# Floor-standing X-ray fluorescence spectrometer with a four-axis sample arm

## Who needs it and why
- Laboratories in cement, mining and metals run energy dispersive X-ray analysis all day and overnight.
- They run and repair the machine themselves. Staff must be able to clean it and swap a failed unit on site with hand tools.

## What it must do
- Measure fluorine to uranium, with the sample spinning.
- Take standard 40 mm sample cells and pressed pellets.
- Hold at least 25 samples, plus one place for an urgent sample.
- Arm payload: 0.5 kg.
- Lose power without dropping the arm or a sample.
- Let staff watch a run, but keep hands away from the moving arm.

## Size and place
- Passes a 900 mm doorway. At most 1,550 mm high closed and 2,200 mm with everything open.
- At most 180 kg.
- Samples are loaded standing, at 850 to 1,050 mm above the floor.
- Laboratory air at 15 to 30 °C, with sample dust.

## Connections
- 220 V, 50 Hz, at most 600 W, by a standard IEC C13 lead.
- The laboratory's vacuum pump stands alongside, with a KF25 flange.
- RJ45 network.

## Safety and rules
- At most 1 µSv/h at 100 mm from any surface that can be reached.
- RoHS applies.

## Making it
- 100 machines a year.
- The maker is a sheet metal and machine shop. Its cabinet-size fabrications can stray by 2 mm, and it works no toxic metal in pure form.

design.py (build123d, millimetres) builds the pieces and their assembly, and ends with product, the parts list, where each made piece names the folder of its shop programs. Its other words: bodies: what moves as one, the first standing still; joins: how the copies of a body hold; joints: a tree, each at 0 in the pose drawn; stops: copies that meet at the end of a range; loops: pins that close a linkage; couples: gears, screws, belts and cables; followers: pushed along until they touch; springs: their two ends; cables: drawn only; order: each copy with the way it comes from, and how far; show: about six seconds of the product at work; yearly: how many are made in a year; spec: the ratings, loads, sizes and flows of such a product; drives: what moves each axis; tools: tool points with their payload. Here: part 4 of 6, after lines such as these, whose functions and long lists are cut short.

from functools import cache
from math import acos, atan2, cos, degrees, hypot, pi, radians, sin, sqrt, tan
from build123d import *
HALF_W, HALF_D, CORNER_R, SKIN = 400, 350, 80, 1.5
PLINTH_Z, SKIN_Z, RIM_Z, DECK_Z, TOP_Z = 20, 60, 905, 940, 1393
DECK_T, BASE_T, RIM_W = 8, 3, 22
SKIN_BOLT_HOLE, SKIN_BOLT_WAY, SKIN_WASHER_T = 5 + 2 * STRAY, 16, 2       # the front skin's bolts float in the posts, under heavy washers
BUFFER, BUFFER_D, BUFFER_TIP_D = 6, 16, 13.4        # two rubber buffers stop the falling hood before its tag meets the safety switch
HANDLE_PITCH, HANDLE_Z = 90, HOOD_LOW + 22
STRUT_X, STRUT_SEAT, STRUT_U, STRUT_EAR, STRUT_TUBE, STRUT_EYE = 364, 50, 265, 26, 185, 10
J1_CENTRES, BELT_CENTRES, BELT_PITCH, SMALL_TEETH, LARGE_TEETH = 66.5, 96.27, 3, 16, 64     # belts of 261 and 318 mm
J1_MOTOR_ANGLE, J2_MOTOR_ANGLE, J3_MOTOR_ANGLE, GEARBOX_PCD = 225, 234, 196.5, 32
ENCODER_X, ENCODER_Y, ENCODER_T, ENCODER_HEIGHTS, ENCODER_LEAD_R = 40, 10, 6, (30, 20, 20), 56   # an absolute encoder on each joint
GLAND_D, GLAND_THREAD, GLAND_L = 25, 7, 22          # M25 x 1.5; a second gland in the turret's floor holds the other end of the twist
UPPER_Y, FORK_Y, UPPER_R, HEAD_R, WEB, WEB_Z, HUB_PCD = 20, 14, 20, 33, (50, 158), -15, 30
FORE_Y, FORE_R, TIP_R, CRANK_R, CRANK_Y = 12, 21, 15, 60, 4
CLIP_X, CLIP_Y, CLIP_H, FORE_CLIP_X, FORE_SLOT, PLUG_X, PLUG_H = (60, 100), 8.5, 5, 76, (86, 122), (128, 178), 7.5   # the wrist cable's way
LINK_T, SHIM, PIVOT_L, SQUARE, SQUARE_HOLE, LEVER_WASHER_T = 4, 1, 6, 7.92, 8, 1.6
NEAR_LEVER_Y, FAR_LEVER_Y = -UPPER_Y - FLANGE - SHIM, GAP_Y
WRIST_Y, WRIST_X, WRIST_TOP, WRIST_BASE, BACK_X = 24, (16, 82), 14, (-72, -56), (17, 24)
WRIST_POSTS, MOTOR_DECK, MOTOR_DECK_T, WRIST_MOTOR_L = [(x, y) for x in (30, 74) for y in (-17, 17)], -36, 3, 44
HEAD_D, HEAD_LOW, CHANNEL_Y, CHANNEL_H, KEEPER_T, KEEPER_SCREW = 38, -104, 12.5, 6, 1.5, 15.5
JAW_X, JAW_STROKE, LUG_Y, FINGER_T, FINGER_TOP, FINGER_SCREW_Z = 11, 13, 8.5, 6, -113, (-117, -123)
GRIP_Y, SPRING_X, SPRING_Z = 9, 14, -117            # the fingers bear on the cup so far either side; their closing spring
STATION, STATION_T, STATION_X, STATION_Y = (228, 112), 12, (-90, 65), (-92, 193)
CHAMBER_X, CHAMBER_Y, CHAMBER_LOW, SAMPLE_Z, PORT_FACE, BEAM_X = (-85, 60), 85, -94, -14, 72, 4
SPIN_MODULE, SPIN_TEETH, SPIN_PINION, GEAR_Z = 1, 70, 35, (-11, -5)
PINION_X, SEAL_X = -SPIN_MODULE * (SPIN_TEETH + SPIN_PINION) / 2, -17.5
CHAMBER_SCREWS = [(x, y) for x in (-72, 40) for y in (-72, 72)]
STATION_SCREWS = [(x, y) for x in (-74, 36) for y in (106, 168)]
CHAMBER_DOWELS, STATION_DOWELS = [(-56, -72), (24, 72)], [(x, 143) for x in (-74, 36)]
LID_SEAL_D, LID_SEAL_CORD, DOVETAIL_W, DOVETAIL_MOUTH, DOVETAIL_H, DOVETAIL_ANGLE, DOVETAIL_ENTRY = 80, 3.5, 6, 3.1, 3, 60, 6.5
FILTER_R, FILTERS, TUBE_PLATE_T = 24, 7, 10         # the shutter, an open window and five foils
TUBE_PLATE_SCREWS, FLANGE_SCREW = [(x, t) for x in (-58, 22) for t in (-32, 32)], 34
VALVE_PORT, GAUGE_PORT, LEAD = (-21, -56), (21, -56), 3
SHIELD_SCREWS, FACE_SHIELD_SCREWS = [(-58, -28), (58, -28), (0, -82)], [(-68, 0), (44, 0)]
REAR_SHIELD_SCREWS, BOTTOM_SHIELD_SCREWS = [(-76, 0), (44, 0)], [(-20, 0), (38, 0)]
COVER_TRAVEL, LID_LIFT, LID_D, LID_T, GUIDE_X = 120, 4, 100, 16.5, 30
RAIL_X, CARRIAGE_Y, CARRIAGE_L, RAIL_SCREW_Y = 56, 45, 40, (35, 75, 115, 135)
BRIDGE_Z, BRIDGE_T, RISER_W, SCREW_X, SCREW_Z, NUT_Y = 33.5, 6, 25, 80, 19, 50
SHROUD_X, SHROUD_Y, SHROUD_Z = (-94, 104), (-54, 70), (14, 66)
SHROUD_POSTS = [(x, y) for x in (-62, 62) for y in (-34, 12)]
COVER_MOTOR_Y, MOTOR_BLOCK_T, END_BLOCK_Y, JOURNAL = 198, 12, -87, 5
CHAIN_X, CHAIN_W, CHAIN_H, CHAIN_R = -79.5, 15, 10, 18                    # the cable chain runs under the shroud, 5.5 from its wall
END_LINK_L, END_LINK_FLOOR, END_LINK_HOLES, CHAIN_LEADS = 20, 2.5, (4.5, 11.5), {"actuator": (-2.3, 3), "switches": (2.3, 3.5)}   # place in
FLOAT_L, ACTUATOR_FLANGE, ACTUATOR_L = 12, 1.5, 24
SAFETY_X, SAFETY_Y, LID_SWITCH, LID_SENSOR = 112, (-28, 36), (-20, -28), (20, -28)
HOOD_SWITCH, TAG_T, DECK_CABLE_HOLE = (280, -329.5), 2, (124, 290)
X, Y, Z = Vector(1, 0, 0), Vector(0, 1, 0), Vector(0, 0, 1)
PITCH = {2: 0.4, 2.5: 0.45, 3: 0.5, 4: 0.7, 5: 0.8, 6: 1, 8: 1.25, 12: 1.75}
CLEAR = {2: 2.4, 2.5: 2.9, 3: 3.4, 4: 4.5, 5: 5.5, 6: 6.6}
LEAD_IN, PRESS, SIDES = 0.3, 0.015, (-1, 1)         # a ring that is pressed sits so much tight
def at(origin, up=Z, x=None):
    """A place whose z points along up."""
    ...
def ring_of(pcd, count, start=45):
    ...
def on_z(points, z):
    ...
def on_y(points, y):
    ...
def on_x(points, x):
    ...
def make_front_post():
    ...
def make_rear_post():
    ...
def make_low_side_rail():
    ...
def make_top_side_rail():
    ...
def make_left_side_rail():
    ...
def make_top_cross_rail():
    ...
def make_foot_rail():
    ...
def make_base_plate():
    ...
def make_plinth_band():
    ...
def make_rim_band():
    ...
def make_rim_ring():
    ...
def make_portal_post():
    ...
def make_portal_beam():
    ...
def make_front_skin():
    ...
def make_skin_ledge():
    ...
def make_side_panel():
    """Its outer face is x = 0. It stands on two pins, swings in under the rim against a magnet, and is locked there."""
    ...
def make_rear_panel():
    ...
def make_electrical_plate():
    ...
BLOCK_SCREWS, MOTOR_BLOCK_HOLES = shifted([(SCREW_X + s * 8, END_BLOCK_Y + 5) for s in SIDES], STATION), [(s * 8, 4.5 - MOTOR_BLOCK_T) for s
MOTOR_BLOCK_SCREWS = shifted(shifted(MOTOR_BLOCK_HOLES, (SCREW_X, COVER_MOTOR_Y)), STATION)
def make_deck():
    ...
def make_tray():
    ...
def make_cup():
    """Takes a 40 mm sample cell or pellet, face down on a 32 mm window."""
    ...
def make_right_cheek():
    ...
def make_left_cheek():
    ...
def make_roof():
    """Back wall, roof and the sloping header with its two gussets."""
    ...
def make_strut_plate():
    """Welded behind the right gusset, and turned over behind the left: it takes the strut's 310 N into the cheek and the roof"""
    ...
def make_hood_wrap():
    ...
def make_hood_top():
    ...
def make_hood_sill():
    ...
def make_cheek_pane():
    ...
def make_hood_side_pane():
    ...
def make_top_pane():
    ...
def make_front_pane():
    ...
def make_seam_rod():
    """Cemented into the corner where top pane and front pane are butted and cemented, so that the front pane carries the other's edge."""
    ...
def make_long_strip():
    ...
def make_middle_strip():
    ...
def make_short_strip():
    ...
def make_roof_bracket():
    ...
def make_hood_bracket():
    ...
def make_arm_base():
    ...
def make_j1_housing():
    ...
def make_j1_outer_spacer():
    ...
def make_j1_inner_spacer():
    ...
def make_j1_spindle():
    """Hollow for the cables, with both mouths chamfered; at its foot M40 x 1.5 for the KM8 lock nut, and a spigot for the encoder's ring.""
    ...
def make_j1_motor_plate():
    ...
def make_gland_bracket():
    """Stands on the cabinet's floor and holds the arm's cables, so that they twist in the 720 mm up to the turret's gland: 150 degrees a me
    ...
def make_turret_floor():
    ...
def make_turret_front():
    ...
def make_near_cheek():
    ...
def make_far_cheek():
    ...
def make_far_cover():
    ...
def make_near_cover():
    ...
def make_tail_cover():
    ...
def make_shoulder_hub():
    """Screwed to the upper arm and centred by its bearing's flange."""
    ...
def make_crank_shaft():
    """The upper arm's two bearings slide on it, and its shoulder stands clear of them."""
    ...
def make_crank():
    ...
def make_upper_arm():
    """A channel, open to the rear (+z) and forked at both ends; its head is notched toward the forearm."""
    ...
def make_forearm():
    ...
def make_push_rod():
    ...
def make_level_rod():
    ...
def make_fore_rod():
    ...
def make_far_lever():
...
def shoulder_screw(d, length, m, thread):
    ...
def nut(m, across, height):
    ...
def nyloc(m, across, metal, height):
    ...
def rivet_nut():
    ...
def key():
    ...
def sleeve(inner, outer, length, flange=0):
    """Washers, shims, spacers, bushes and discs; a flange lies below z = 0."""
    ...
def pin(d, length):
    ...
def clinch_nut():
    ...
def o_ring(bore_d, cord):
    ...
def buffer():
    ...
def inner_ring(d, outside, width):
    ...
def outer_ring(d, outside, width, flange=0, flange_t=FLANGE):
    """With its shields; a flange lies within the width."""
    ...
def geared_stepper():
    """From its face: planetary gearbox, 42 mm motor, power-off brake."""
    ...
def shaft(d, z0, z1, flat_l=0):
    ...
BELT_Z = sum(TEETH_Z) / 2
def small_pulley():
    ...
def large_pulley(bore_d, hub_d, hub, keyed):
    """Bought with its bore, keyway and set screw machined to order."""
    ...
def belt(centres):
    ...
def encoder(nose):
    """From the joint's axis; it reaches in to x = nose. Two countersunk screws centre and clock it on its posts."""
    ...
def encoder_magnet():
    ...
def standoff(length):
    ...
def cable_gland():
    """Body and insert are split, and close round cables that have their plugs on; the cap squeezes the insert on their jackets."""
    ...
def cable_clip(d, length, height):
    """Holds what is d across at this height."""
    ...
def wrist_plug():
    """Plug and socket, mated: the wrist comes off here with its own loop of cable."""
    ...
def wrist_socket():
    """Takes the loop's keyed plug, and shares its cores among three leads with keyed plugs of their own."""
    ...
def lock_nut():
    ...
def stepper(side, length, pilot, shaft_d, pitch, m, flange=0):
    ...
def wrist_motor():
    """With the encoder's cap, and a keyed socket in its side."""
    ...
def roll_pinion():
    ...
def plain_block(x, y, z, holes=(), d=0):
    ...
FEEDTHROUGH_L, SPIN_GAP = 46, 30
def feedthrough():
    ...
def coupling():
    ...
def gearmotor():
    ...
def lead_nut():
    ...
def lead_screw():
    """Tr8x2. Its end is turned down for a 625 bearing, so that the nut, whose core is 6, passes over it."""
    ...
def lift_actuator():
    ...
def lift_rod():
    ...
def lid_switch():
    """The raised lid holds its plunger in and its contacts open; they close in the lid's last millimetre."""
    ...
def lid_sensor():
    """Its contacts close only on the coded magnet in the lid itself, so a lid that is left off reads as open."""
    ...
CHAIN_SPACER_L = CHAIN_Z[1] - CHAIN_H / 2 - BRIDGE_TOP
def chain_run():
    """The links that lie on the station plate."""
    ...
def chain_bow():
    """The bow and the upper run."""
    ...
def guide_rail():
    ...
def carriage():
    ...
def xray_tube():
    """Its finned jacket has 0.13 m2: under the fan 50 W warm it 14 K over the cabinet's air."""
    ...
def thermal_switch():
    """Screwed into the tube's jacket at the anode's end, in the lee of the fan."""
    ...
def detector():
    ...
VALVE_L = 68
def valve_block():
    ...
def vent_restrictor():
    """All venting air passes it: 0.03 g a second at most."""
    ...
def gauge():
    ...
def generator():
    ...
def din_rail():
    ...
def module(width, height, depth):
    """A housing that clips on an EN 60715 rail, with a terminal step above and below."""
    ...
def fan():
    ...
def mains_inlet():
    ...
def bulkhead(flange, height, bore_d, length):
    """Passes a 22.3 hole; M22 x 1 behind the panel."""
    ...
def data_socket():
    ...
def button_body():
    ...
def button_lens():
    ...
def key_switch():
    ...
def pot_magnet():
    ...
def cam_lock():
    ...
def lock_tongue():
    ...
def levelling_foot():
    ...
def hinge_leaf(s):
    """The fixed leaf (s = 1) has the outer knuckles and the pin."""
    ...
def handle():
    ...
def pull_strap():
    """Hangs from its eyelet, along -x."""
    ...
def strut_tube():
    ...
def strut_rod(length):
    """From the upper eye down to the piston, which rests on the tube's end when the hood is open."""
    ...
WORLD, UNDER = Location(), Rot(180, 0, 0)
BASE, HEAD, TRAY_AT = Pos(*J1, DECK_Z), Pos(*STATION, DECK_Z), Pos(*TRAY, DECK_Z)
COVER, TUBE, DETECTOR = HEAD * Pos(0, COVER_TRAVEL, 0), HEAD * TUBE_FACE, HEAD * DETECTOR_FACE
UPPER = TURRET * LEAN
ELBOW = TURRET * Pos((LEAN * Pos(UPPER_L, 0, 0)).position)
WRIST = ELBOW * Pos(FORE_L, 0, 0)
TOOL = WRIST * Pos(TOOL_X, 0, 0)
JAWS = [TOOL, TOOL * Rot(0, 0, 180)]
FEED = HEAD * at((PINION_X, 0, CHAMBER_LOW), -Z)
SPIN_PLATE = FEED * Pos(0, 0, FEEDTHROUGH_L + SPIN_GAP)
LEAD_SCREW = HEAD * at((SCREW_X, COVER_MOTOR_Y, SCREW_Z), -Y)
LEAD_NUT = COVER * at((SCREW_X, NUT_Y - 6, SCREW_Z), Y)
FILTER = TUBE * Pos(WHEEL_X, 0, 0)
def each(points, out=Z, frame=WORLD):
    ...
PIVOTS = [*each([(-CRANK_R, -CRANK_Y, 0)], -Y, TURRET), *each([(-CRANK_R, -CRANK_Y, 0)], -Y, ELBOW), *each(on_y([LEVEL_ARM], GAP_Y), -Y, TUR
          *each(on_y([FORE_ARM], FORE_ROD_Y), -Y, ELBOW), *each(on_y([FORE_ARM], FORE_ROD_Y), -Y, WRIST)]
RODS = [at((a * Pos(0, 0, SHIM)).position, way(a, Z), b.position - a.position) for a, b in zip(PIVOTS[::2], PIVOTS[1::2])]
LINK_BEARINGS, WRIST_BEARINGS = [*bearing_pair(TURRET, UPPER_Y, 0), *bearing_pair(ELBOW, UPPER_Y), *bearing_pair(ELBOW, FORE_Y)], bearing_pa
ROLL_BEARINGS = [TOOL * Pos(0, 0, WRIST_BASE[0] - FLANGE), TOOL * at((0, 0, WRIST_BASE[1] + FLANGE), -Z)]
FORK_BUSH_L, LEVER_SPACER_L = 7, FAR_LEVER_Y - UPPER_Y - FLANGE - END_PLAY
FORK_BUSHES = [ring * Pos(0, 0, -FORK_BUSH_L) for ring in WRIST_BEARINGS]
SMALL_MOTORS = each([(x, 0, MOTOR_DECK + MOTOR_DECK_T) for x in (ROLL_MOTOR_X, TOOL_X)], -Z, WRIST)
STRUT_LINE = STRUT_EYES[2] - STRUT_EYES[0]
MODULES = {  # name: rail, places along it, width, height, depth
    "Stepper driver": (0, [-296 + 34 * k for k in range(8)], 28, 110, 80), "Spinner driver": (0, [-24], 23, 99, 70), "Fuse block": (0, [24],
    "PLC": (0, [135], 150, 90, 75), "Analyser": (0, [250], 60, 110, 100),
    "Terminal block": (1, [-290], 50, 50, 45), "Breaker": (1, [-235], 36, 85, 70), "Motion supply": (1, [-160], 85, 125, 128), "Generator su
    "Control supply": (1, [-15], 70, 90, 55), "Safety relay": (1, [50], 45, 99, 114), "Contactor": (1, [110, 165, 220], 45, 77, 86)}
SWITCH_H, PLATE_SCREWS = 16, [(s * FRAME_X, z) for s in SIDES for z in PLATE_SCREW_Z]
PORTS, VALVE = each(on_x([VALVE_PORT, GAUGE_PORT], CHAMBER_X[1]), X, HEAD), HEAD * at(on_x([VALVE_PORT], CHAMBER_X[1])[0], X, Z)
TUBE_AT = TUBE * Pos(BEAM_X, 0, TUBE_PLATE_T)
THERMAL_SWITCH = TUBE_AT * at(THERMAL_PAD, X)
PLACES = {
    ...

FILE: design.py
    "Lever washer": [ELBOW * at((0, FORE_ROD_Y, 0), -Y), ELBOW * at((0, FAR_LEVER_Y + LINK_T, 0), Y)],
    "Lever screw": [ELBOW * at((0, FORE_ROD_Y - LEVER_WASHER_T, 0), -Y), ELBOW * at((0, FAR_LEVER_Y + LINK_T + LEVER_WASHER_T, 0), Y)],
    "Push rod": RODS[:1], "Level rod": RODS[1:2], "Fore rod": RODS[2:], "Pivot shim": PIVOTS, "Pivot screw": [p * Pos(0, 0, PIVOT_L) for p in PIVOTS],
    **dict.fromkeys(("Rod bearing inner", "Rod bearing outer"), [p * Pos(0, 0, PIVOT_L) * UNDER for p in PIVOTS]),
    "Cable clip": each([(x, CLIP_Y, WEB_Z) for x in CLIP_X], Z, UPPER) + each([(FORE_CLIP_X, 0, FORE_R - 4)], -Z, ELBOW),
    # Wrist and gripper
    **dict.fromkeys(("Wrist fork", "Wrist base", "Wrist cover"), [WRIST]), "Wrist motor plate": [WRIST * Pos(0, 0, MOTOR_DECK)],
    **dict.fromkeys(("Wrist bearing inner", "Wrist bearing outer"), WRIST_BEARINGS),
    "Fork bush": FORK_BUSHES, "Wrist pin": [FORK_BUSHES[0] * UNDER * Pos(0, 0, 1)],
    "Wrist washer": [FORK_BUSHES[1] * UNDER * Pos(0, 0, 1)], "Wrist nut": [FORK_BUSHES[1] * UNDER * Pos(0, 0, 1 + SHIM)],
    "Fork dowel": each(on_z(FORK_DOWELS, WRIST_BASE[1] - 5), Z, WRIST), "Wrist socket": each(on_z([WRIST_CABLE], MOTOR_DECK + MOTOR_DECK_T), Z, WRIST),
    "Fork screw": each(on_z(FORK_SCREWS, WRIST_BASE[0]), -Z, WRIST), "Wrist cover screw": [WRIST * at(on_y([WRIST_COVER_SCREW], s * WRIST_Y)[0], Y * s) for s in SIDES],
    "Wrist post": each(on_z(WRIST_POSTS, WRIST_BASE[1]), Z, WRIST), "Post screw": each(on_z(WRIST_POSTS, MOTOR_DECK + MOTOR_DECK_T), Z, WRIST),
    "Wrist motor": SMALL_MOTORS, "Wrist motor shaft": SMALL_MOTORS, "Wrist motor screw": each(on_z(SMALL_MOTOR_SCREWS, MOTOR_DECK), -Z, WRIST),
    "Roll pinion": [SMALL_MOTORS[0] * Pos(0, 0, 10)], "Roll sensor": each([(0, 14, MOTOR_DECK)], -Z, TOOL), "Home magnet": [TOOL * Pos(0, 14, ROLL_GEAR_Z[1] - 2)],
    "Roll bearing inner": ROLL_BEARINGS, "Roll bearing outer": ROLL_BEARINGS,
    **dict.fromkeys(("Gripper head", "Roll gear", "Jaw shaft"), [TOOL]), "Roll gear screw": each([(10, 0, ROLL_SET_Z)], X, TOOL), "Jaw shaft screw": each([(4.5, 0, JAW_SET_Z)], X, TOOL),
    "Jaw rack": JAWS, "Finger": JAWS, "Jaw pin": [jaw * at((JAW_PIN_X, LUG_Y, HEAD_LOW + 4.5), -Z) for jaw in JAWS],
    "Finger screw": [jaw * at((JAW_X + FINGER_T, LUG_Y, z), X) for jaw in JAWS for z in FINGER_SCREW_Z],
    "Spring pin": [jaw * Pos(SPRING_X + 0.75, 0, FINGER_TOP - 12) for jaw in JAWS], "Jaw spring": each([(-SPRING_X, 0, SPRING_Z)], X, TOOL),
    "Keeper": [TOOL * Pos(0, 0, HEAD_LOW - KEEPER_T)], "Keeper screw": each(on_z(KEEPER_SCREWS, HEAD_LOW - KEEPER_T), -Z, TOOL),
    # Measuring head
    **dict.fromkeys(("Chamber", "Station plate", "Spinner"), [HEAD]), "Spinner pinion": [HEAD * Pos(PINION_X, 0, 0) * Rot(0, 0, 180)],
    "Chamber screw": each(on_z(CHAMBER_SCREWS, STATION_T - 6), Z, HEAD), "Station screw": each(on_z(STATION_SCREWS, STATION_T - 6), Z, HEAD), "Chamber dowel": each(on_z(CHAMBER_DOWELS, -6), Z, HEAD),
    "Chamber seal": [HEAD * Pos(SEAL_X, 0, -0.8)], "Lid seal": [HEAD * Pos(0, 0, STATION_T - DOVETAIL_H + LID_SEAL_CORD / 2)], "Filter seal": [FILTER * Pos(0, 0, -0.65)],
    **dict.fromkeys(("Spinner bearing inner", "Spinner bearing outer"), [HEAD * Pos(0, 0, GEAR_Z[0] - 8)]),
    "Feedthrough": [FEED], "Feedthrough shaft": [FEED], "Feedthrough screw": each(on_z(FEEDTHROUGH_SCREWS, CHAMBER_LOW - 6), -Z, HEAD),

    "Coupling": [FEED * Pos(0, 0, FEEDTHROUGH_L + 3)], "Coupling screw": [FEED * at((r + 4, 0, FEEDTHROUGH_L + 3 + z), X) for r, z in ((3, 5), (1.5, 15.5))],
    "Spinner motor plate": [SPIN_PLATE], "Spinner spacer": each(on_z(SPIN_SPACERS, FEEDTHROUGH_L), Z, FEED), "Spinner plate screw": each(on_z(SPIN_SPACERS, SPIN_PLATE_T), Z, SPIN_PLATE),
    **dict.fromkeys(("Spinner motor", "Spinner motor shaft"), [SPIN_PLATE * Pos(0, 0, SPIN_PLATE_T) * UNDER]), "Spinner motor screw": each(on_z(SPIN_MOTOR_SCREWS, 0), -Z, SPIN_PLATE),
    "Tube plate": [TUBE], "Tube plate screw": each(on_z(TUBE_PLATE_SCREWS, TUBE_PLATE_T), Z, TUBE), "Collimator": [TUBE * Pos(BEAM_X, 0, -20)],
    "Filter wheel": [FILTER], "Filter wheel screw": each([(5.5, 0, -9)], X, FILTER), "Shutter": each(on_z(FILTER_HOLES[:1], -2), Z, FILTER), "Filter foil": each(on_z(FILTER_HOLES[2:], -2), Z, FILTER),
    **dict.fromkeys(("Filter motor", "Filter motor shaft"), each([(0, 0, TUBE_PLATE_T)], -Z, FILTER)), "Filter motor screw": each(on_z(FILTER_MOTOR_SCREWS, TUBE_PLATE_T + 3), Z, TUBE),
    "X-ray tube": [TUBE_AT], "Thermal switch": [THERMAL_SWITCH], "Tube screw": each(on_z(FLANGE_SCREWS, TUBE_PLATE_T + 8), Z, TUBE),
    "Detector": [DETECTOR * Pos(BEAM_X, 0, 0)], "Guard net": each([(BEAM_X, 0, -44)], -Z, DETECTOR), "Detector screw": each(on_z(FLANGE_SCREWS, 8), Z, DETECTOR),
    "Left lead": [HEAD * Pos(CHAMBER_X[0] - LEAD, 0, 0)], "Left cladding": [HEAD * Pos(CHAMBER_X[0] - LEAD - SKIN, 0, 0)],
    "Right lead": [HEAD * Pos(CHAMBER_X[1], 0, 0)], "Right cladding": [HEAD * Pos(CHAMBER_X[1] + LEAD, 0, 0)],
    **dict.fromkeys(("Front lead", "Front cladding", "Rear lead", "Rear cladding"), [HEAD]), "Bottom lead": [HEAD * Pos(0, 0, CHAMBER_LOW - LEAD)], "Bottom cladding": [HEAD * Pos(0, 0, CHAMBER_LOW - LEAD - SKIN)],
    "Shield screw": [*[p for x, s in zip(CHAMBER_X, SIDES) for p in each(on_x(SHIELD_SCREWS, x + s * (LEAD + SKIN)), X * s, HEAD)], *each(on_z(FACE_SHIELD_SCREWS, LEAD + SKIN), Z, DETECTOR),
                     *each(on_z(REAR_SHIELD_SCREWS, LEAD + SKIN), Z, TUBE), *each(on_z(BOTTOM_SHIELD_SCREWS, CHAMBER_LOW - LEAD - SKIN), -Z, HEAD)],
    "Valve block": [VALVE], "Vent restrictor": [VALVE * Pos(0, 0, VALVE_L)], "Gauge": PORTS[1:],
    "Port seal": [p * Pos(BEAM_X, 0, z + 0.4) for p, z in ((TUBE, TUBE_PLATE_T), (DETECTOR, 0))], "Stem seal": [p * Pos(0, 0, 0.4) for p in (FILTER * Pos(0, 0, TUBE_PLATE_T), FEED, *PORTS)],
    # Sliding cover
    "Guide rail": [HEAD * Pos(s * RAIL_X, 0, STATION_T) for s in SIDES], "Rail screw": each(on_z(RAIL_SCREWS, STATION_T + 3), Z, HEAD), "Stop pin": each(on_z(STOP_PINS, STATION_T - 7), Z, HEAD),
    "Carriage": [COVER * Pos(s * RAIL_X, CARRIAGE_Y, STATION_T) for s in SIDES], "Riser": [COVER * Pos(s * RAIL_X, CARRIAGE_Y, CARRIAGE_TOP) for s in SIDES],
    "Bridge": [COVER * Pos(0, 0, BRIDGE_Z)], "Carriage screw": each(on_z(CARRIAGE_SCREWS, BRIDGE_TOP), Z, COVER),
    "Lid": [COVER * Pos(0, 0, LID_Z)], "Lid guide": each(on_z(GUIDES, LID_Z + LID_T - 8), Z, COVER), "Lid bush": each(on_z(GUIDES, BRIDGE_Z), Z, COVER),
    "Lid actuator": [COVER * Pos(0, 0, BRIDGE_TOP)], "Lid actuator rod": [COVER * Pos(0, 0, LID_Z + LID_T)], "Actuator screw": each(on_z(LIFT_SCREWS, BRIDGE_TOP + FLOAT_L), Z, COVER),
    "Actuator spring": each(on_z(LIFT_SCREWS, BRIDGE_TOP + ACTUATOR_FLANGE), Z, COVER),
    "Nut block": [COVER * Pos(SCREW_X, NUT_Y, SCREW_Z)], "Nut block screw": each(on_z(NUT_BLOCK_SCREWS, BRIDGE_TOP), Z, COVER),
    "Lead nut": [LEAD_NUT], "Lead nut screw": each(on_z(NUT_HOLES, -3.5), -Z, LEAD_NUT), "Cover motor": [LEAD_SCREW], "Lead screw": [LEAD_SCREW],
    "Cover motor block": [HEAD * Pos(SCREW_X, COVER_MOTOR_Y, SCREW_Z)], "Cover motor screw": each(on_z(COVER_MOTOR_HOLES, MOTOR_BLOCK_T), Z, LEAD_SCREW),
    "End block": [HEAD * Pos(SCREW_X, END_BLOCK_Y, SCREW_Z)], **dict.fromkeys(("End bearing inner", "End bearing outer"), each([(SCREW_X, END_BLOCK_Y, SCREW_Z)], Y, HEAD)),
    "Block screw": each(on_z(BLOCK_SCREWS, DECK_Z - DECK_T), -Z), "Motor block screw": each(on_z(MOTOR_BLOCK_SCREWS, DECK_Z + SCREW_Z + 17.5)),
    "Lid switch": [COVER * Pos(*LID_SWITCH, BRIDGE_TOP)], "Lid switch plunger": [COVER * Pos(*LID_SWITCH, LID_Z + LID_T)],
    "Lid sensor": [COVER * Pos(*LID_SENSOR, BRIDGE_TOP)], "Lid magnet": [COVER * Pos(*LID_SENSOR, LID_Z + LID_T - 5)],
    "Switch magnet": each([(SHROUD_X[1] - SKIN, y, 10) for y in SAFETY_Y], -X, COVER),
    "Chain run": [HEAD * Pos(CHAIN_X, 0, 0)], "Chain run screw": each(on_z(FIXED_LINK_SCREWS, STATION_T + END_LINK_FLOOR), Z, HEAD), "Chain bow": [COVER * Pos(CHAIN_X, 0, 0)],
    "Chain spacer": each(on_z(MOVING_LINK_SCREWS, BRIDGE_TOP), Z, COVER), "Chain bow screw": each(on_z(MOVING_LINK_SCREWS, BRIDGE_TOP + CHAIN_SPACER_L + END_LINK_FLOOR), Z, COVER),
    "Shroud": [COVER], "Shroud post": each(on_z(SHROUD_POSTS, BRIDGE_TOP), Z, COVER), "Shroud screw": each(on_z(SHROUD_POSTS, SHROUD_Z[1]), Z, COVER),
}


def copies(name, piece):
    return [Part(piece.wrapped.Moved(place.wrapped)) for place in PLACES[name]]


if __name__ == "__main__":
    assembly = Compound(children=[
        *copies("Base plate", make_base_plate()),  # Base plate
        *copies("Plinth band", make_plinth_band()),  # Plinth band
        *copies("Low side rail", make_low_side_rail()),  # Low side rail
        *copies("Foot rail", make_foot_rail()),  # Foot rail
        *copies("Front post", make_front_post()),  # Front post
        *copies("Rear post", make_rear_post()),  # Rear post
        *copies("Right top rail", make_top_side_rail()),  # Right top rail
        *copies("Left top rail", make_left_side_rail()),  # Left top rail
        *copies("Top cross rail", make_top_cross_rail()),  # Top cross rail
        *copies("Rim ring", make_rim_ring()),  # Rim ring
        *copies("Rim band", make_rim_band()),  # Rim band
        *copies("Portal post", make_portal_post()),  # Portal post
        *copies("Portal beam", make_portal_beam()),  # Portal beam
        *copies("Foot nut", nut(12, 19, 10)),  # Foot nut
        *copies("Levelling foot", levelling_foot()),  # Levelling foot
        *copies("Rivet nut", rivet_nut()),  # Rivet nut
        *copies("Panel pin", pin(6, 8)),  # Panel pin
        *copies("Earth stud", shaft(4, 0, 10)),  # Earth stud
        *copies("Earth lug", sleeve(4.3, 10, 1)),  # Earth lug
        *copies("Earth washer", sleeve(4.3, 8, 0.5)),  # Earth washer
        *copies("Earth nut", nut(4, 7, 3.2)),  # Earth nut
        *copies("Front skin", make_front_skin()),  # Front skin
        *copies("Skin ledge", make_skin_ledge()),  # Skin ledge
        *copies("Skin nut", clinch_nut()),  # Skin nut
        *copies("Skin washer", sleeve(5.3, 15, SKIN_WASHER_T)),  # Skin washer
        *copies("Skin bolt", cap(5, 10)),  # Skin bolt
        *copies("Button", button_body()),  # Button
        *copies("Start lens", button_lens()),  # Start lens
        *copies("Ready lens", button_lens()),  # Ready lens
        *copies("Stop lens", button_lens()),  # Stop lens
        *copies("Vacuum lens", button_lens()),  # Vacuum lens
        *copies("X-ray lens", button_lens()),  # X-ray lens
        *copies("Button nut", nut(22, 26, 4)),  # Button nut
        *copies("Side panel", make_side_panel()),  # Side panel
        *copies("Panel magnet", pot_magnet()),  # Panel magnet
        *copies("Panel switch", shaft(12, -60, 0)),  # Panel switch
        *copies("Panel switch nut", nut(12, 17, 4)),  # Panel switch nut
        *copies("Panel tag", sleeve(0, 14, TAG_T)),  # Panel tag
        *copies("Cam lock", cam_lock()),  # Cam lock
        *copies("Lock nut", nut(19, 22, 3)),  # Lock nut
        *copies("Lock tongue", lock_tongue()),  # Lock tongue
        *copies("Tongue screw", button(4, 8)),  # Tongue screw
        *copies("Rear panel", make_rear_panel()),  # Rear panel
        *copies("Rear screw", button(5, 16)),  # Rear screw
        *copies("Fan", fan()),  # Fan
        *copies("Fan screw", button(4, 35)),  # Fan screw
        *copies("Fan nut", nyloc(4, 7, 3.2, 5)),  # Fan nut
        *copies("Mains inlet", mains_inlet()),  # Mains inlet
        *copies("Inlet screw", button(3, 8)),  # Inlet screw
        *copies("Inlet nut", nut(3, 5.5, 2.4)),  # Inlet nut
        *copies("Data socket", data_socket()),  # Data socket
        *copies("Pump port", bulkhead(40, 20, 12, 30)),  # Pump port
        *copies("Key switch", key_switch()),  # Key switch
        *copies("Port nut", nut(22, 26, 4)),  # Port nut
        *copies("Electrical plate", make_electrical_plate()),  # Electrical plate
        *copies("Plate screw", button(5, 16)),  # Plate screw
        *copies("DIN rail", din_rail()),  # DIN rail
        *copies("DIN rail screw", button(5, 12)),  # DIN rail screw
        *copies("Stepper driver", module(*MODULES["Stepper driver"][2:])),  # Stepper driver
        *copies("Spinner driver", module(*MODULES["Spinner driver"][2:])),  # Spinner driver
        *copies("Fuse block", module(*MODULES["Fuse block"][2:])),  # Fuse block
        *copies("PLC", module(*MODULES["PLC"][2:])),  # PLC
        *copies("Analyser", module(*MODULES["Analyser"][2:])),  # Analyser
        *copies("Terminal block", module(*MODULES["Terminal block"][2:])),  # Terminal block
        *copies("Breaker", module(*MODULES["Breaker"][2:])),  # Breaker
        *copies("Motion supply", module(*MODULES["Motion supply"][2:])),  # Motion supply
        *copies("Generator supply", module(*MODULES["Generator supply"][2:])),  # Generator supply
        *copies("Control supply", module(*MODULES["Control supply"][2:])),  # Control supply
        *copies("Safety relay", module(*MODULES["Safety relay"][2:])),  # Safety relay
        *copies("Contactor", module(*MODULES["Contactor"][2:])),  # Contactor
        *copies("Generator", generator()),  # Generator
        *copies("Generator screw", button(5, 16)),  # Generator screw
        *copies("Deck", make_deck()),  # Deck
        *copies("Deck screw", flat(5, 20)),  # Deck screw
        *copies("Safety switch", plain_block(12, 32, SWITCH_H, [(0, -12), (0, 12)], CLEAR[3])),  # Safety switch
        *copies("Switch screw", button(3, 20)),  # Switch screw
        *copies("Hood switch", shaft(12, -60, 0)),  # Hood switch
        *copies("Hood switch nut", nut(12, 17, 4)),  # Hood switch nut
        *copies("Gland bracket", make_gland_bracket()),  # Gland bracket
        *copies("Gland", cable_gland()),  # Gland
        *copies("Gland nut", nut(GLAND_D, 32, 5)),  # Gland nut
        *copies("Gland screw", button(5, 16)),  # Gland screw
        *copies("Fan bracket", make_fan_bracket()),  # Fan bracket
        *copies("Hanger screw", button(5, 8)),  # Hanger screw
        *copies("Deck bush", sleeve(12, 16.5, DECK_T, 19)),  # Deck bush
        *copies("Tray", make_tray()),  # Tray
        *copies("Tray screw", flat(5, 12)),  # Tray screw
        *copies("Deck dowel", pin(4, 12)),  # Deck dowel
        *copies("Cup", make_cup()),  # Cup
        *copies("Right cheek", make_right_cheek()),  # Right cheek
        *copies("Left cheek", make_left_cheek()),  # Left cheek
        *copies("Roof", make_roof()),  # Roof
        *copies("Housing screw", button(5, 8)),  # Housing screw
        *copies("Hood wrap", make_hood_wrap()),  # Hood wrap
        *copies("Hood top", make_hood_top()),  # Hood top
        *copies("Hood sill", make_hood_sill()),  # Hood sill
        *copies("Cheek pane", make_cheek_pane()),  # Cheek pane
        *copies("Hood side pane", make_hood_side_pane()),  # Hood side pane
        *copies("Top pane", make_top_pane()),  # Top pane
        *copies("Front pane", make_front_pane()),  # Front pane
        *copies("Seam rod", make_seam_rod()),  # Seam rod
        *copies("Long strip", make_long_strip()),  # Long strip
        *copies("Middle strip", make_middle_strip()),  # Middle strip
        *copies("Short strip", make_short_strip()),  # Short strip
        *copies("Housing stud", shaft(4, 0, 12)),  # Housing stud
        *copies("Wrap stud", shaft(4, 0, 12)),  # Wrap stud
        *copies("Top stud", shaft(4, 0, 12)),  # Top stud
        *copies("Roof bracket stud", shaft(4, 0, 15)),  # Roof bracket stud
        *copies("Hood bracket stud", shaft(4, 0, 10)),  # Hood bracket stud
        *copies("Housing strip nut", nut(4, 7, 3.2)),  # Housing strip nut
        *copies("Hood strip nut", nut(4, 7, 3.2)),  # Hood strip nut
        *copies("Strut plate", make_strut_plate()),  # Strut plate
        *copies("Roof bracket", make_roof_bracket()),  # Roof bracket
        *copies("Hood bracket", make_hood_bracket()),  # Hood bracket
        *copies("Bracket nut", nyloc(4, 7, 3.2, 5)),  # Bracket nut
        *copies("Strut nut", nyloc(6, 10, 5.2, 7)),  # Strut nut
        *copies("Strut tube", strut_tube()),  # Strut tube
        *copies("Strut rod", strut_rod(STRUT_LINE.length)),  # Strut rod
        *copies("Strut screw", shoulder_screw(8, STRUT_EYE, 6, 11)),  # Strut screw
        *copies("Fixed leaf", hinge_leaf(1)),  # Fixed leaf
        *copies("Moving leaf", hinge_leaf(-1)),  # Moving leaf
        *copies("Roof hinge screw", button(4, 10)),  # Roof hinge screw
        *copies("Roof hinge nut", nyloc(4, 7, 3.2, 5)),  # Roof hinge nut
        *copies("Hood hinge screw", button(4, 10)),  # Hood hinge screw
        *copies("Hood hinge nut", nyloc(4, 7, 3.2, 5)),  # Hood hinge nut
        *copies("Handle", handle()),  # Handle
        *copies("Handle screw", button(5, 8)),  # Handle screw
        *copies("Pull strap", pull_strap()),  # Pull strap
        *copies("Strap screw", button(4, 10)),  # Strap screw
        *copies("Strap nut", nyloc(4, 7, 3.2, 5)),  # Strap nut
        *copies("Buffer", buffer()),  # Buffer
        *copies("Hood tag", sleeve(0, 14, TAG_T)),  # Hood tag
        *copies("Arm base", make_arm_base()),  # Arm base
        *copies("Base screw", cap(6, 16)),  # Base screw
        *copies("J1 housing", make_j1_housing()),  # J1 housing
        *copies("J1 outer spacer", make_j1_outer_spacer()),  # J1 outer spacer
        *copies("J1 inner spacer", make_j1_inner_spacer()),  # J1 inner spacer
        *copies("J1 spindle", make_j1_spindle()),  # J1 spindle
        *copies("J1 bearing inner", inner_ring(40, 52, 7)),  # J1 bearing inner
        *copies("J1 bearing outer", outer_ring(40, 52, 7)),  # J1 bearing outer
        *copies("J1 motor plate", make_j1_motor_plate()),  # J1 motor plate
        *copies("J1 housing screw", flat(4, 16)),  # J1 housing screw
        *copies("J1 pulley", large_pulley(40, 44, 11, False)),  # J1 pulley
        *copies("J1 lock nut", lock_nut()),  # J1 lock nut
        *copies("J1 motor", geared_stepper()),  # J1 motor
        *copies("J1 motor shaft", shaft(8, -10, 28, 15)),  # J1 motor shaft
        *copies("J1 belt", belt(J1_CENTRES)),  # J1 belt
        *copies("J1 encoder ring", sleeve(28, 38, 2)),  # J1 encoder ring
        *copies("J1 encoder", encoder(14)),  # J1 encoder
        *copies("J1 standoff", standoff(ENCODER_HEIGHTS[0])),  # J1 standoff
        *copies("Lift motor", geared_stepper()),  # Lift motor
        *copies("Lift motor shaft", shaft(8, -10, 28, 15)),  # Lift motor shaft
        *copies("Gearbox screw", button(3, 10)),  # Gearbox screw
        *copies("Small pulley", small_pulley()),  # Small pulley
        *copies("Small pulley screw", grub(4, 5)),  # Small pulley screw
        *copies("Belt", belt(BELT_CENTRES)),  # Belt
        *copies("Large pulley", large_pulley(20, 28, 0, True)),  # Large pulley
        *copies("Key", key()),  # Key
        *copies("Pulley spacer", sleeve(20.05, 23, 3)),  # Pulley spacer
        *copies("Large pulley screw", grub(4, 8)),  # Large pulley screw
        *copies("Lift encoder", encoder(-9)),  # Lift encoder
        *copies("Encoder magnet", encoder_magnet()),  # Encoder magnet
        *copies("Lift standoff", standoff(ENCODER_HEIGHTS[1])),  # Lift standoff
        *copies("Encoder screw", flat(3, 12)),  # Encoder screw
        *copies("Turret floor", make_turret_floor()),  # Turret floor
        *copies("Turret front", make_turret_front()),  # Turret front
        *copies("Near cheek", make_near_cheek()),  # Near cheek
        *copies("Far cheek", make_far_cheek()),  # Far cheek
        *copies("Near cover", make_near_cover()),  # Near cover
        *copies("Far cover", make_far_cover()),  # Far cover
        *copies("Tail cover", make_tail_cover()),  # Tail cover
        *copies("Spindle screw", cap(4, 12)),  # Spindle screw
        *copies("Tail screw", button(3, 8)),  # Tail screw
        *copies("Cheek screw", flat(3, 16)),  # Cheek screw
        *copies("Cheek dowel", pin(4, 12)),  # Cheek dowel
        *copies("Cover screw", cap(3, 12)),  # Cover screw
        *copies("Shoulder bearing inner", inner_ring(20, 32, 7)),  # Shoulder bearing inner
        *copies("Shoulder bearing outer", outer_ring(20, 32, 7)),  # Shoulder bearing outer
        *copies("Junction board", make_junction_board()),  # Junction board
        *copies("Board spacer", sleeve(2.7, 5, 4)),  # Board spacer
        *copies("Board screw", cap(2.5, 12)),  # Board screw
        *copies("Upper arm", make_upper_arm()),  # Upper arm
        *copies("Shoulder hub", make_shoulder_hub()),  # Shoulder hub
        *copies("Hub screw", button(3, 10)),  # Hub screw
        *copies("Crank shaft", make_crank_shaft()),  # Crank shaft
        *copies("Crank", make_crank()),  # Crank
        *copies("Crank pin", pin(4, 22)),  # Crank pin
        *copies("Link bearing inner", inner_ring(12, 21, 5)),  # Link bearing inner
        *copies("Link bearing outer", outer_ring(12, 21, 5, 23)),  # Link bearing outer
        *copies("Forearm", make_forearm()),  # Forearm
        *copies("Elbow shaft", make_elbow_shaft()),  # Elbow shaft
        *copies("Near lever", make_near_lever()),  # Near lever
        *copies("Far lever", make_far_lever()),  # Far lever
        *copies("Elbow spacer", make_elbow_spacer()),  # Elbow spacer
        *copies("Elbow sleeve", make_elbow_sleeve()),  # Elbow sleeve
        *copies("Elbow shim", sleeve(12.05, 15, SHIM)),  # Elbow shim
        *copies("Lever spacer", sleeve(12.05, 15, LEVER_SPACER_L)),  # Lever spacer
        *copies("Lever washer", sleeve(4.3, 14, LEVER_WASHER_T)),  # Lever washer
        *copies("Lever screw", button(4, 10)),  # Lever screw
        *copies("Push rod", make_push_rod()),  # Push rod
        *copies("Level rod", make_level_rod()),  # Level rod
        *copies("Fore rod", make_fore_rod()),  # Fore rod
        *copies("Pivot shim", sleeve(5.05, 7.5, PIVOT_L - 4)),  # Pivot shim
        *copies("Pivot screw", shoulder_screw(5, PIVOT_L, 4, 5)),  # Pivot screw
        *copies("Rod bearing inner", inner_ring(5, 13, 4)),  # Rod bearing inner
        *copies("Rod bearing outer", outer_ring(5, 13, 4, 15, 1)),  # Rod bearing outer
        *copies("Cable clip", cable_clip(6, 12, CLIP_H)),  # Cable clip
        *copies("Plug clip", cable_clip(10, 8, PLUG_H)),  # Plug clip
        *copies("Wrist plug", wrist_plug()),  # Wrist plug
        *copies("Wrist fork", make_wrist_fork()),  # Wrist fork
        *copies("Wrist base", make_wrist_base()),  # Wrist base
        *copies("Wrist cover", make_wrist_cover()),  # Wrist cover
        *copies("Wrist motor plate", make_wrist_motor_plate()),  # Wrist motor plate
        *copies("Wrist bearing inner", inner_ring(8, 16, 5)),  # Wrist bearing inner
        *copies("Wrist bearing outer", outer_ring(8, 16, 5, 18)),  # Wrist bearing outer
        *copies("Wrist sleeve", make_wrist_sleeve()),  # Wrist sleeve
        *copies("Roll sleeve", make_roll_sleeve()),  # Roll sleeve
        *copies("Wrist pin", shoulder_screw(8, 2 * UPPER_Y, 6, 11)),  # Wrist pin
        *copies("Fork bush", sleeve(8.03, 10.02, FORK_BUSH_L, 15)),  # Fork bush
        *copies("Wrist washer", sleeve(6.1, 12, SHIM)),  # Wrist washer
        *copies("Wrist nut", nyloc(6, 10, 5.2, 7)),  # Wrist nut
        *copies("Fork screw", cap(3, 25)),  # Fork screw
        *copies("Fork dowel", pin(3, 10)),  # Fork dowel
        *copies("Wrist cover screw", button(3, 10)),  # Wrist cover screw
        *copies("Wrist post", sleeve(2.7, 5, MOTOR_DECK - WRIST_BASE[1])),  # Wrist post
        *copies("Post screw", cap(2.5, 30)),  # Post screw
        *copies("Wrist motor", wrist_motor()),  # Wrist motor
        *copies("Wrist motor shaft", shaft(4, -10, 15, 10)),  # Wrist motor shaft
        *copies("Wrist motor screw", cap(2, 5)),  # Wrist motor screw
        *copies("Wrist socket", wrist_socket()),  # Wrist socket
        *copies("Roll pinion", roll_pinion()),  # Roll pinion
        *copies("Roll sensor", plain_block(8, 6, 7)),  # Roll sensor
        *copies("Home magnet", sleeve(0, 4, 2)),  # Home magnet
        *copies("Roll bearing inner", inner_ring(12, 21, 5)),  # Roll bearing inner
        *copies("Roll bearing outer", outer_ring(12, 21, 5, 23)),  # Roll bearing outer
        *copies("Gripper head", make_gripper_head()),  # Gripper head
        *copies("Roll gear", make_roll_gear()),  # Roll gear
        *copies("Jaw shaft", make_jaw_shaft()),  # Jaw shaft
        *copies("Roll gear screw", grub(3, 4)),  # Roll gear screw
        *copies("Jaw shaft screw", grub(2, 3)),  # Jaw shaft screw
        *copies("Jaw rack", make_jaw_rack()),  # Jaw rack
        *copies("Finger", make_finger()),  # Finger
        *copies("Jaw pin", pin(2, 6)),  # Jaw pin
        *copies("Finger screw", cap(2.5, 12)),  # Finger screw
        *copies("Spring pin", pin(1.5, 12)),  # Spring pin
        *copies("Jaw spring", make_jaw_spring()),  # Jaw spring
        *copies("Keeper", make_keeper()),  # Keeper
        *copies("Keeper screw", cap(2.5, 8)),  # Keeper screw
        *copies("Chamber", make_chamber()),  # Chamber
        *copies("Station plate", make_station_plate()),  # Station plate
        *copies("Chamber screw", cap(5, 16)),  # Chamber screw
        *copies("Chamber dowel", pin(4, 12)),  # Chamber dowel
        *copies("Station screw", cap(5, 12)),  # Station screw
        *copies("Chamber seal", o_ring(117, 3)),  # Chamber seal
        *copies("Lid seal", o_ring(LID_SEAL_D, LID_SEAL_CORD)),  # Lid seal
        *copies("Filter seal", o_ring(69, 2.5)),  # Filter seal
        *copies("Port seal", o_ring(20, 1.5)),  # Port seal
        *copies("Stem seal", o_ring(13, 1.5)),  # Stem seal
        *copies("Spinner", make_spinner()),  # Spinner
        *copies("Spinner pinion", make_spinner_pinion()),  # Spinner pinion
        *copies("Spinner bearing inner", inner_ring(50, 65, 7)),  # Spinner bearing inner
        *copies("Spinner bearing outer", outer_ring(50, 65, 7)),  # Spinner bearing outer
        *copies("Feedthrough", feedthrough()),  # Feedthrough
        *copies("Feedthrough shaft", shaft(6, CHAMBER_LOW - GEAR_Z[1], FEEDTHROUGH_L + 13)),  # Feedthrough shaft
        *copies("Feedthrough screw", cap(4, 14)),  # Feedthrough screw
        *copies("Coupling", coupling()),  # Coupling
        *copies("Coupling screw", grub(3, 4)),  # Coupling screw
        *copies("Spinner motor plate", make_spinner_motor_plate()),  # Spinner motor plate
        *copies("Spinner spacer", sleeve(3.2, 6, SPIN_GAP)),  # Spinner spacer
        *copies("Spinner plate screw", cap(3, 40)),  # Spinner plate screw
        *copies("Spinner motor", gearmotor()),  # Spinner motor
        *copies("Spinner motor shaft", shaft(4, -10, 18, 10)),  # Spinner motor shaft
        *copies("Spinner motor screw", button(3, 6)),  # Spinner motor screw
        *copies("Tube plate", make_tube_plate()),  # Tube plate
        *copies("Tube plate screw", cap(5, 20)),  # Tube plate screw
        *copies("Collimator", make_collimator()),  # Collimator
        *copies("Filter wheel", make_filter_wheel()),  # Filter wheel
        *copies("Filter wheel screw", grub(3, 4)),  # Filter wheel screw
        *copies("Filter foil", sleeve(0, 13, 0.3)),  # Filter foil
        *copies("Shutter", sleeve(0, 14, 1.5)),  # Shutter
        *copies("Filter motor", stepper(20, 38, 0, 4, 0, 3, 14.5)),  # Filter motor
        *copies("Filter motor shaft", shaft(4, -10, 22, 10)),  # Filter motor shaft
        *copies("Filter motor screw", cap(3, 8)),  # Filter motor screw
        *copies("X-ray tube", xray_tube()),  # X-ray tube
        *copies("Thermal switch", thermal_switch()),  # Thermal switch
        *copies("Tube screw", cap(5, 16)),  # Tube screw
        *copies("Detector", detector()),  # Detector
        *copies("Guard net", sleeve(0, 12, 0.5)),  # Guard net
        *copies("Detector screw", cap(5, 16)),  # Detector screw
        *copies("Left lead", side_shield(LEAD, False)),  # Left lead
        *copies("Left cladding", make_left_cladding()),  # Left cladding
        *copies("Right lead", side_shield(LEAD, True)),  # Right lead
        *copies("Right cladding", make_right_cladding()),  # Right cladding
        *copies("Front lead", front_shield(0, LEAD)),  # Front lead
        *copies("Front cladding", make_front_cladding()),  # Front cladding
        *copies("Rear lead", rear_shield(0, LEAD)),  # Rear lead
        *copies("Rear cladding", make_rear_cladding()),  # Rear cladding
        *copies("Bottom lead", bottom_shield(0, LEAD)),  # Bottom lead
        *copies("Bottom cladding", make_bottom_cladding()),  # Bottom cladding
        *copies("Shield screw", button(4, 12)),  # Shield screw
        *copies("Valve block", valve_block()),  # Valve block
        *copies("Vent restrictor", vent_restrictor()),  # Vent restrictor
        *copies("Gauge", gauge()),  # Gauge
        *copies("Guide rail", guide_rail()),  # Guide rail
        *copies("Carriage", carriage()),  # Carriage
        *copies("Rail screw", cap(3, 8)),  # Rail screw
        *copies("Stop pin", pin(4, 16)),  # Stop pin
        *copies("Riser", make_riser()),  # Riser
        *copies("Bridge", make_bridge()),  # Bridge
        *copies("Carriage screw", cap(3, 20)),  # Carriage screw
        *copies("Lid", make_lid()),  # Lid
        *copies("Lid guide", pin(6, 20)),  # Lid guide
        *copies("Lid bush", sleeve(6.06, 8, 6, 12)),  # Lid bush
        *copies("Lid actuator", lift_actuator()),  # Lid actuator
        *copies("Lid actuator rod", lift_rod()),  # Lid actuator rod
        *copies("Actuator screw", shoulder_screw(4, FLOAT_L, 3, 5)),  # Actuator screw
        *copies("Actuator spring", make_actuator_spring()),  # Actuator spring
        *copies("Nut block", make_nut_block()),  # Nut block
        *copies("Nut block screw", cap(3, 12)),  # Nut block screw
        *copies("Lead nut", lead_nut()),  # Lead nut
        *copies("Lead nut screw", cap(3, 12)),  # Lead nut screw
        *copies("Cover motor", stepper(35, 34, 22, 8, 26, 3)),  # Cover motor
        *copies("Lead screw", lead_screw()),  # Lead screw
        *copies("Cover motor block", make_cover_motor_block()),  # Cover motor block
        *copies("Cover motor screw", cap(3, 16)),  # Cover motor screw
        *copies("End block", make_end_block()),  # End block
        *copies("End bearing inner", inner_ring(JOURNAL, 16, 5)),  # End bearing inner
        *copies("End bearing outer", outer_ring(JOURNAL, 16, 5)),  # End bearing outer
        *copies("Block screw", cap(4, 16)),  # Block screw
        *copies("Motor block screw", cap(3, 45)),  # Motor block screw
        *copies("Switch magnet", plain_block(32, 10, 6)),  # Switch magnet
        *copies("Lid switch", lid_switch()),  # Lid switch
        *copies("Lid switch plunger", pin(4, 14)),  # Lid switch plunger
        *copies("Lid sensor", lid_sensor()),  # Lid sensor
        *copies("Lid magnet", sleeve(0, 12, 5)),  # Lid magnet
        *copies("Chain run", chain_run()),  # Chain run
        *copies("Chain bow", chain_bow()),  # Chain bow
        *copies("Chain spacer", sleeve(3.2, 6, CHAIN_SPACER_L)),  # Chain spacer
        *copies("Chain run screw", flat(3, 8)),  # Chain run screw
        *copies("Chain bow screw", flat(3, 16)),  # Chain bow screw

        *copies("Shroud", make_shroud()),  # Shroud
        *copies("Shroud post", sleeve(3.2, 6, SHROUD_Z[1] - SKIN - BRIDGE_TOP)),  # Shroud post
        *copies("Shroud screw", button(3, 30)),  # Shroud screw
    ])


# ==== The product

S235, DC01, ALLOY, PROFILE, STAINLESS, BRASS, SHAFT = "mild steel S235", "steel DC01", "aluminium 6061-T6", "aluminium 6063-T6", "stainless steel 304", "brass C360", "steel C45"
GALVANISED, BENDING = "galvanised steel DX51D", "aluminium 5052-H32"
ARM_MOTOR = "geared stepper NEMA 17, 0.4 Nm 24 V 1.7 A, planetary gearbox 5:1 for 300 N radial, power-off brake 0.3 Nm"
CHAIN = "cable chain 10 x 7, bend radius 18, 195 long, end links with cable clamps"
BLUE, SATIN = "#2a90e0 clear", "#f0f0f0 anodised"


def made(folder, material, finish):
    return {"folder": folder, "material": material, "finish": finish}


def bought(name, finish=None, **more):
    return {"bought": name, **({"finish": finish} if finish else {}), **more}


def male(d, z0, z1, pitch=None):
    return {"male": True, "d": d, "pitch": pitch or PITCH[d], "from": [0, 0, z1], "to": [0, 0, z0]}


def female(d, points, z0, z1, pitch=None):
    return [{"male": False, "d": d, "pitch": pitch or PITCH[d], "from": [x, y, z0], "to": [x, y, z1]} for x, y in points]


def pulley_thread(r):
    return {"male": False, "d": 4, "pitch": 0.7, "from": [30, 0, BELT_Z], "to": [r, 0, BELT_Z]}


def standoff_threads(length):
    return [male(3, -6, 0), *female(3, [(0, 0)], length, length - 8)]


# All O-rings are fluoroelastomer. Screws and the lock nut of the arm, the spinner, the filter wheel and the cover take medium threadlocker.
PIECES = {
    # Frame
    "Base plate": made("base_plate", S235, "black paint"),
    "Plinth band": made("plinth_band", S235, "black paint"),
    "Low side rail": made("low_side_rail", S235, "black paint"),
    "Foot rail": made("foot_rail", S235, "black paint"),
    "Front post": made("front_post", S235, "black paint"),
    "Rear post": made("rear_post", S235, "black paint"),
    "Right top rail": made("top_side_rail", S235, "black paint"),
    "Left top rail": made("left_side_rail", S235, "black paint"),
    "Top cross rail": made("top_cross_rail", S235, "black paint"),
    "Rim ring": made("rim_ring", S235, "black paint"),
    "Rim band": made("rim_band", S235, "black paint"),
    "Portal post": made("portal_post", S235, "black paint"),
    "Portal beam": made("portal_beam", S235, "black paint"),
    "Foot nut": bought("weld nut DIN 929 M12", "steel", threads=[*female(12, [(0, 0)], 10, 0)]),
    "Levelling foot": bought("levelling foot M12 x 37, 44 across", "zinc steel", grams=90, threads=[male(12, 11, 48)]),
    "Rivet nut": bought("steel rivet nut M5 x 11.5, small countersunk head, knurled", "zinc steel", threads=[*female(5, [(0, 0)], -6, -11.5)]),
    "Panel pin": bought("ISO2338 6x8"),
    "Earth stud": bought("STUD M4x10"),
    "Earth lug": bought("ring terminal M4 for the earth wires", "brass"),
    "Earth washer": bought("toothed lock washer DIN 6798 M4", "zinc steel"),
    "Earth nut": bought("ISO4032 M4"),
    # Skins
    "Front skin": made("front_skin", DC01, "white paint"),
    "Skin ledge": made("skin_ledge", DC01, "white paint"),
    "Skin nut": bought("CLINCH M5"),
    "Skin washer": bought("heavy washer DIN 7349 M5, captive on its screw", "zinc steel"),
    "Skin bolt": bought("ISO4762 M5x10"),
    "Button": bought("illuminated push button 22 mm, 24 V LED, 2 contacts", "chrome", grams=45, threads=[male(22, -14, 0, 1)]),
    "Start lens": bought("illuminated push button 22 mm, 24 V LED, 2 contacts", "green plastic", grams=3),
    "Ready lens": bought("illuminated push button 22 mm, 24 V LED, 2 contacts", "white plastic", grams=3),
    "Stop lens": bought("illuminated push button 22 mm, 24 V LED, 2 contacts", "red plastic", grams=3),
    "Vacuum lens": bought("illuminated push button 22 mm, 24 V LED, 2 contacts", "blue plastic", grams=3),
    "X-ray lens": bought("illuminated push button 22 mm, 24 V LED, 2 contacts", "#e8b23a plastic", grams=3),
    "Button nut": bought("panel nut M22x1", "brass", threads=[*female(22, [(0, 0)], 4, 0, 1)]),
    "Side panel": made("side_panel", DC01, "white paint"),
    "Panel magnet": bought("pot magnet 16 x 13.5 with M5 stud, 40 N", "zinc steel", grams=18, threads=[male(5, -8, 0)]),
    "Panel switch": bought("coded RFID safety switch M12x1, 6 mm, 24 V, two channels", "chrome", grams=40, threads=[male(12, -52, 0, 1)]),
    "Panel switch nut": bought("sensor nut M12x1", "brass", threads=[*female(12, [(0, 0)], 4, 0, 1)]),
    "Panel tag": bought("self-adhesive coded tag for the RFID safety switch, for use on metal", "white plastic", grams=1),
    "Cam lock": bought("cam lock 19 mm", "blackened steel", grams=30, threads=[male(19, -10, 0, 1), *female(4, [(0, 0)], -10, -3)]),
    "Lock nut": bought("panel nut M19x1", "zinc steel", threads=[*female(19, [(0, 0)], 3, 0, 1)]),
    "Lock tongue": bought("cam lock tongue 54 mm", "zinc steel"),
    "Tongue screw": bought("ISO7380 M4x8"),
    "Rear panel": made("rear_panel", DC01, "white paint"),
    "Rear screw": bought("ISO7380 M5x16"),
    "Fan": bought("fan 120 x 25, 24 V 3 W", "black plastic", grams=140),
    "Fan screw": bought("ISO7380 M4x35"),
    "Fan nut": bought("ISO10511 M4"),
    "Mains inlet": bought("IEC C14 inlet with switch, fuse and filter, 250 V 6 A", "black plastic", grams=90),
    "Inlet screw": bought("ISO7380 M3x8"),
    "Inlet nut": bought("ISO4032 M3"),
    "Data socket": bought("RJ45 bulkhead socket M22", "black plastic", grams=20, threads=[male(22, -28, 0, 1)]),
    "Pump port": bought("KF25 bulkhead vacuum port M22 with push-in end for 12 mm tube", "stainless steel", grams=110, threads=[male(22, -30, 0, 1)]),
    "Key switch": bought("key switch 22 mm, 2 contacts, 24 V", "chrome", grams=50, threads=[male(22, -14, 0, 1)]),
    "Port nut": bought("panel nut M22x1", "brass", threads=[*female(22, [(0, 0)], 4, 0, 1)]),
    # Electrics
    "Electrical plate": made("electrical_plate", GALVANISED, "zinc steel"),
    "Plate screw": bought("ISO7380 M5x16"),
    "DIN rail": bought("rail EN 60715 35 x 7.5 x 670", "zinc steel", grams=235),
    "DIN rail screw": bought("ISO7380 M5x12"),
    "Stepper driver": bought("stepper driver 24 V 3 A with fieldbus, safe enable, encoder and home inputs and brake output, rail clip", "black plastic", grams=200),
    "Spinner driver": bought("DC motor driver 24 V 2 A with fieldbus and safe enable, rail clip", "grey plastic", grams=110),
    "Fuse block": bought("fused distribution block 24 V 30 A, nine ways with 4 A fuses, rail clip", "grey plastic", grams=180),
    "PLC": bought("PLC 24 V 10 W with fieldbus master, RS-485 port and analogue channels, rail clip", "dark grey plastic", grams=550),
    "Analyser": bought("multichannel analyser with detector supply, 24 V 12 W, rail clip", "aluminium", grams=450),
    "Terminal block": bought("earth and mains terminals 4 mm2, rail clip", "green plastic", grams=90),
    "Breaker": bought("two-pole circuit breaker C6 230 V, rail clip", "white plastic", grams=220),
    "Motion supply": bought("power supply 230 V to 24 V 20 A, rail clip", "aluminium", grams=1500),
    "Generator supply": bought("power supply 230 V to 24 V 5 A, rail clip", "aluminium", grams=600),
    "Control supply": bought("power supply 230 V to 24 V 3.8 A, rail clip", "grey plastic", grams=270),
    "Safety relay": bought("two-channel safety controller 24 V 3 W with delayed outputs and contactor feedback, rail clip", "yellow plastic", grams=300),
    "Contactor": bought("contactor 24 V coil 3 W, 20 A, with mirror contact, rail clip", "grey plastic", grams=350),
    "Generator": bought("high voltage generator 24 V 4 A, 0 to 50 kV 50 W, with interlock input and monitored lamp output", "aluminium", grams=3200),
    "Generator screw": bought("ISO7380 M5x16"),
    # Deck and tray
    "Deck": made("deck", ALLOY, "#a4a6ab anodised"),
    "Deck screw": bought("ISO10642 M5x20"),
    "Safety switch": bought("coded safety switch 24 V, two channels", "black plastic", grams=20),
    "Switch screw": bought("ISO7380 M3x20"),
    "Hood switch": bought("coded RFID safety switch M12x1, 6 mm, 24 V, two channels", "chrome", grams=40, threads=[male(12, -52, 0, 1)]),
    "Hood switch nut": bought("sensor nut M12x1", "brass", threads=[*female(12, [(0, 0)], 4, 0, 1)]),
    "Gland bracket": made("gland_bracket", GALVANISED, "zinc steel"),
    "Gland": bought("split cable gland M25x1.5 with four-hole clamping insert", "grey plastic", grams=20, threads=[male(GLAND_D, -GLAND_THREAD, 0, 1.5)]),
    "Gland nut": bought("gland nut M25x1.5", "grey plastic", threads=[*female(GLAND_D, [(0, 0)], 5, 0, 1.5)]),
    "Gland screw": bought("ISO7380 M5x16"),
    "Fan bracket": made("fan_bracket", GALVANISED, "zinc steel"),
    "Hanger screw": bought("ISO7380 M5x8"),
    "Deck bush": bought("push-in rubber grommet for a 16 mm hole", "black rubber"),
    "Tray": made("tray", ALLOY, "aluminium"),
    "Tray screw": bought("ISO10642 M5x12"),
    "Deck dowel": bought("ISO2338 4x12"),
    "Cup": made("cup", STAINLESS, "stainless steel"),
    # Housing and hood
    "Right cheek": made("right_cheek", DC01, "white paint"),
    "Left cheek": made("left_cheek", DC01, "white paint"),
    "Roof": made("roof", DC01, "white paint"),
    "Housing screw": bought("ISO7380 M5x8"),
    "Hood wrap": made("hood_wrap", DC01, "white paint"),
    "Hood top": made("hood_top", DC01, "white paint"),
    "Hood sill": made("hood_sill", DC01, "white paint"),
    "Cheek pane": made("cheek_pane", "acrylic", BLUE),
    "Hood side pane": made("hood_side_pane", "acrylic", BLUE),
    "Top pane": made("top_pane", "acrylic", BLUE),
    "Front pane": made("front_pane", "acrylic", BLUE),
    "Seam rod": made("seam_rod", "acrylic", "clear"),
    "Long strip": made("long_strip", PROFILE, "black anodised"),
    "Middle strip": made("middle_strip", PROFILE, "black anodised"),
    "Short strip": made("short_strip", PROFILE, "black anodised"),
    "Housing stud": bought("STUD M4x12", "white paint"),
    "Wrap stud": bought("STUD M4x12", "white paint"),
    "Top stud": bought("STUD M4x12", "white paint"),
    "Roof bracket stud": bought("STUD M4x15"),
    "Hood bracket stud": bought("STUD M4x10", "white paint"),
    "Housing strip nut": bought("ISO4032 M4"),
    "Hood strip nut": bought("ISO4032 M4"),
    "Strut plate": made("strut_plate", S235, "white paint"),
    "Roof bracket": made("roof_bracket", S235, "zinc steel"),
    "Hood bracket": made("hood_bracket", S235, "zinc steel"),
    "Bracket nut": bought("ISO10511 M4"),
    "Strut nut": bought("ISO7040 M6"),
    "Strut tube": bought("gas spring 8/18, 250 N, 305 long, stroke 100, end damping, eye ends", "black paint", grams=130),
    "Strut rod": bought("gas spring 8/18, 250 N, 305 long, stroke 100, end damping, eye ends", "chrome", grams=70),
    "Strut screw": bought("shoulder screw 8x10 M6", "steel", threads=[male(6, -21, -10)]),
    "Fixed leaf": bought("butt hinge 70 x 60", "stainless steel"),
    "Moving leaf": bought("butt hinge 70 x 60", "stainless steel"),
    "Roof hinge screw": bought("ISO7380 M4x10"),
    "Roof hinge nut": bought("ISO10511 M4"),
    "Hood hinge screw": bought("ISO7380 M4x10"),
    "Hood hinge nut": bought("ISO10511 M4"),
    "Handle": bought("bridge handle 90 mm M5", "black plastic", grams=30, threads=[*female(5, [(s * HANDLE_PITCH / 2, 0) for s in SIDES], 0, 9)]),
    "Handle screw": bought("ISO7380 M5x8"),
    "Pull strap": bought("pull strap 20 x 1.5 x 360, coated webbing with eyelet", "black rubber", grams=13),
    "Strap screw": bought("ISO7380 M4x10"),
    "Strap nut": bought("ISO10511 M4"),
    "Buffer": bought(f"FOOT {BUFFER_D}x{BUFFER}", "white rubber"),
    "Hood tag": bought("self-adhesive coded tag for the RFID safety switch, for use on metal", "white plastic", grams=1),
    # Base joint
    "Arm base": made("arm_base", ALLOY, "aluminium"),
    "Base screw": bought("ISO4762 M6x16"),
    "J1 housing": made("j1_housing", ALLOY, "aluminium"),
    "J1 outer spacer": made("j1_outer_spacer", ALLOY, "aluminium"),
    "J1 inner spacer": made("j1_inner_spacer", ALLOY, "aluminium"),
    "J1 spindle": made("j1_spindle", ALLOY, "aluminium"),
    "J1 bearing inner": bought("ball bearing 6808-2Z 40x52x7", "steel", grams=11.5),
    "J1 bearing outer": bought("ball bearing 6808-2Z 40x52x7", "steel", grams=21.4),
    "J1 motor plate": made("j1_motor_plate", ALLOY, "aluminium"),
    "J1 housing screw": bought("ISO10642 M4x16"),
    "J1 pulley": bought("timing pulley GT 3 mm, 64 teeth, 16 wide, bore 40", "aluminium", grams=78, threads=[pulley_thread(20)]),
    "J1 lock nut": bought("lock nut KM8 M40x1.5", "steel", grams=85, threads=[*female(40, [(0, 0)], 0, 9, 1.5)]),
    "J1 motor": bought(ARM_MOTOR, "black paint", grams=680, threads=[*female(3, ring_of(GEARBOX_PCD, 4), 0, -8)]),
    "J1 motor shaft": bought(ARM_MOTOR, "steel"),
    "J1 belt": bought("timing belt GT 3 mm, 261 x 15", "black rubber", grams=10, material="rubber"),
    "J1 encoder ring": bought("magnetic ring 28 x 38 x 2 for the absolute read head", "dark grey metal", grams=7),
    "J1 encoder": bought("absolute encoder read head, 17 bit, RS-485, 24 V 1 W", "black plastic", grams=8),
    "J1 standoff": bought("hexagon standoff M3 x 30, male and female", "brass", threads=standoff_threads(ENCODER_HEIGHTS[0])),
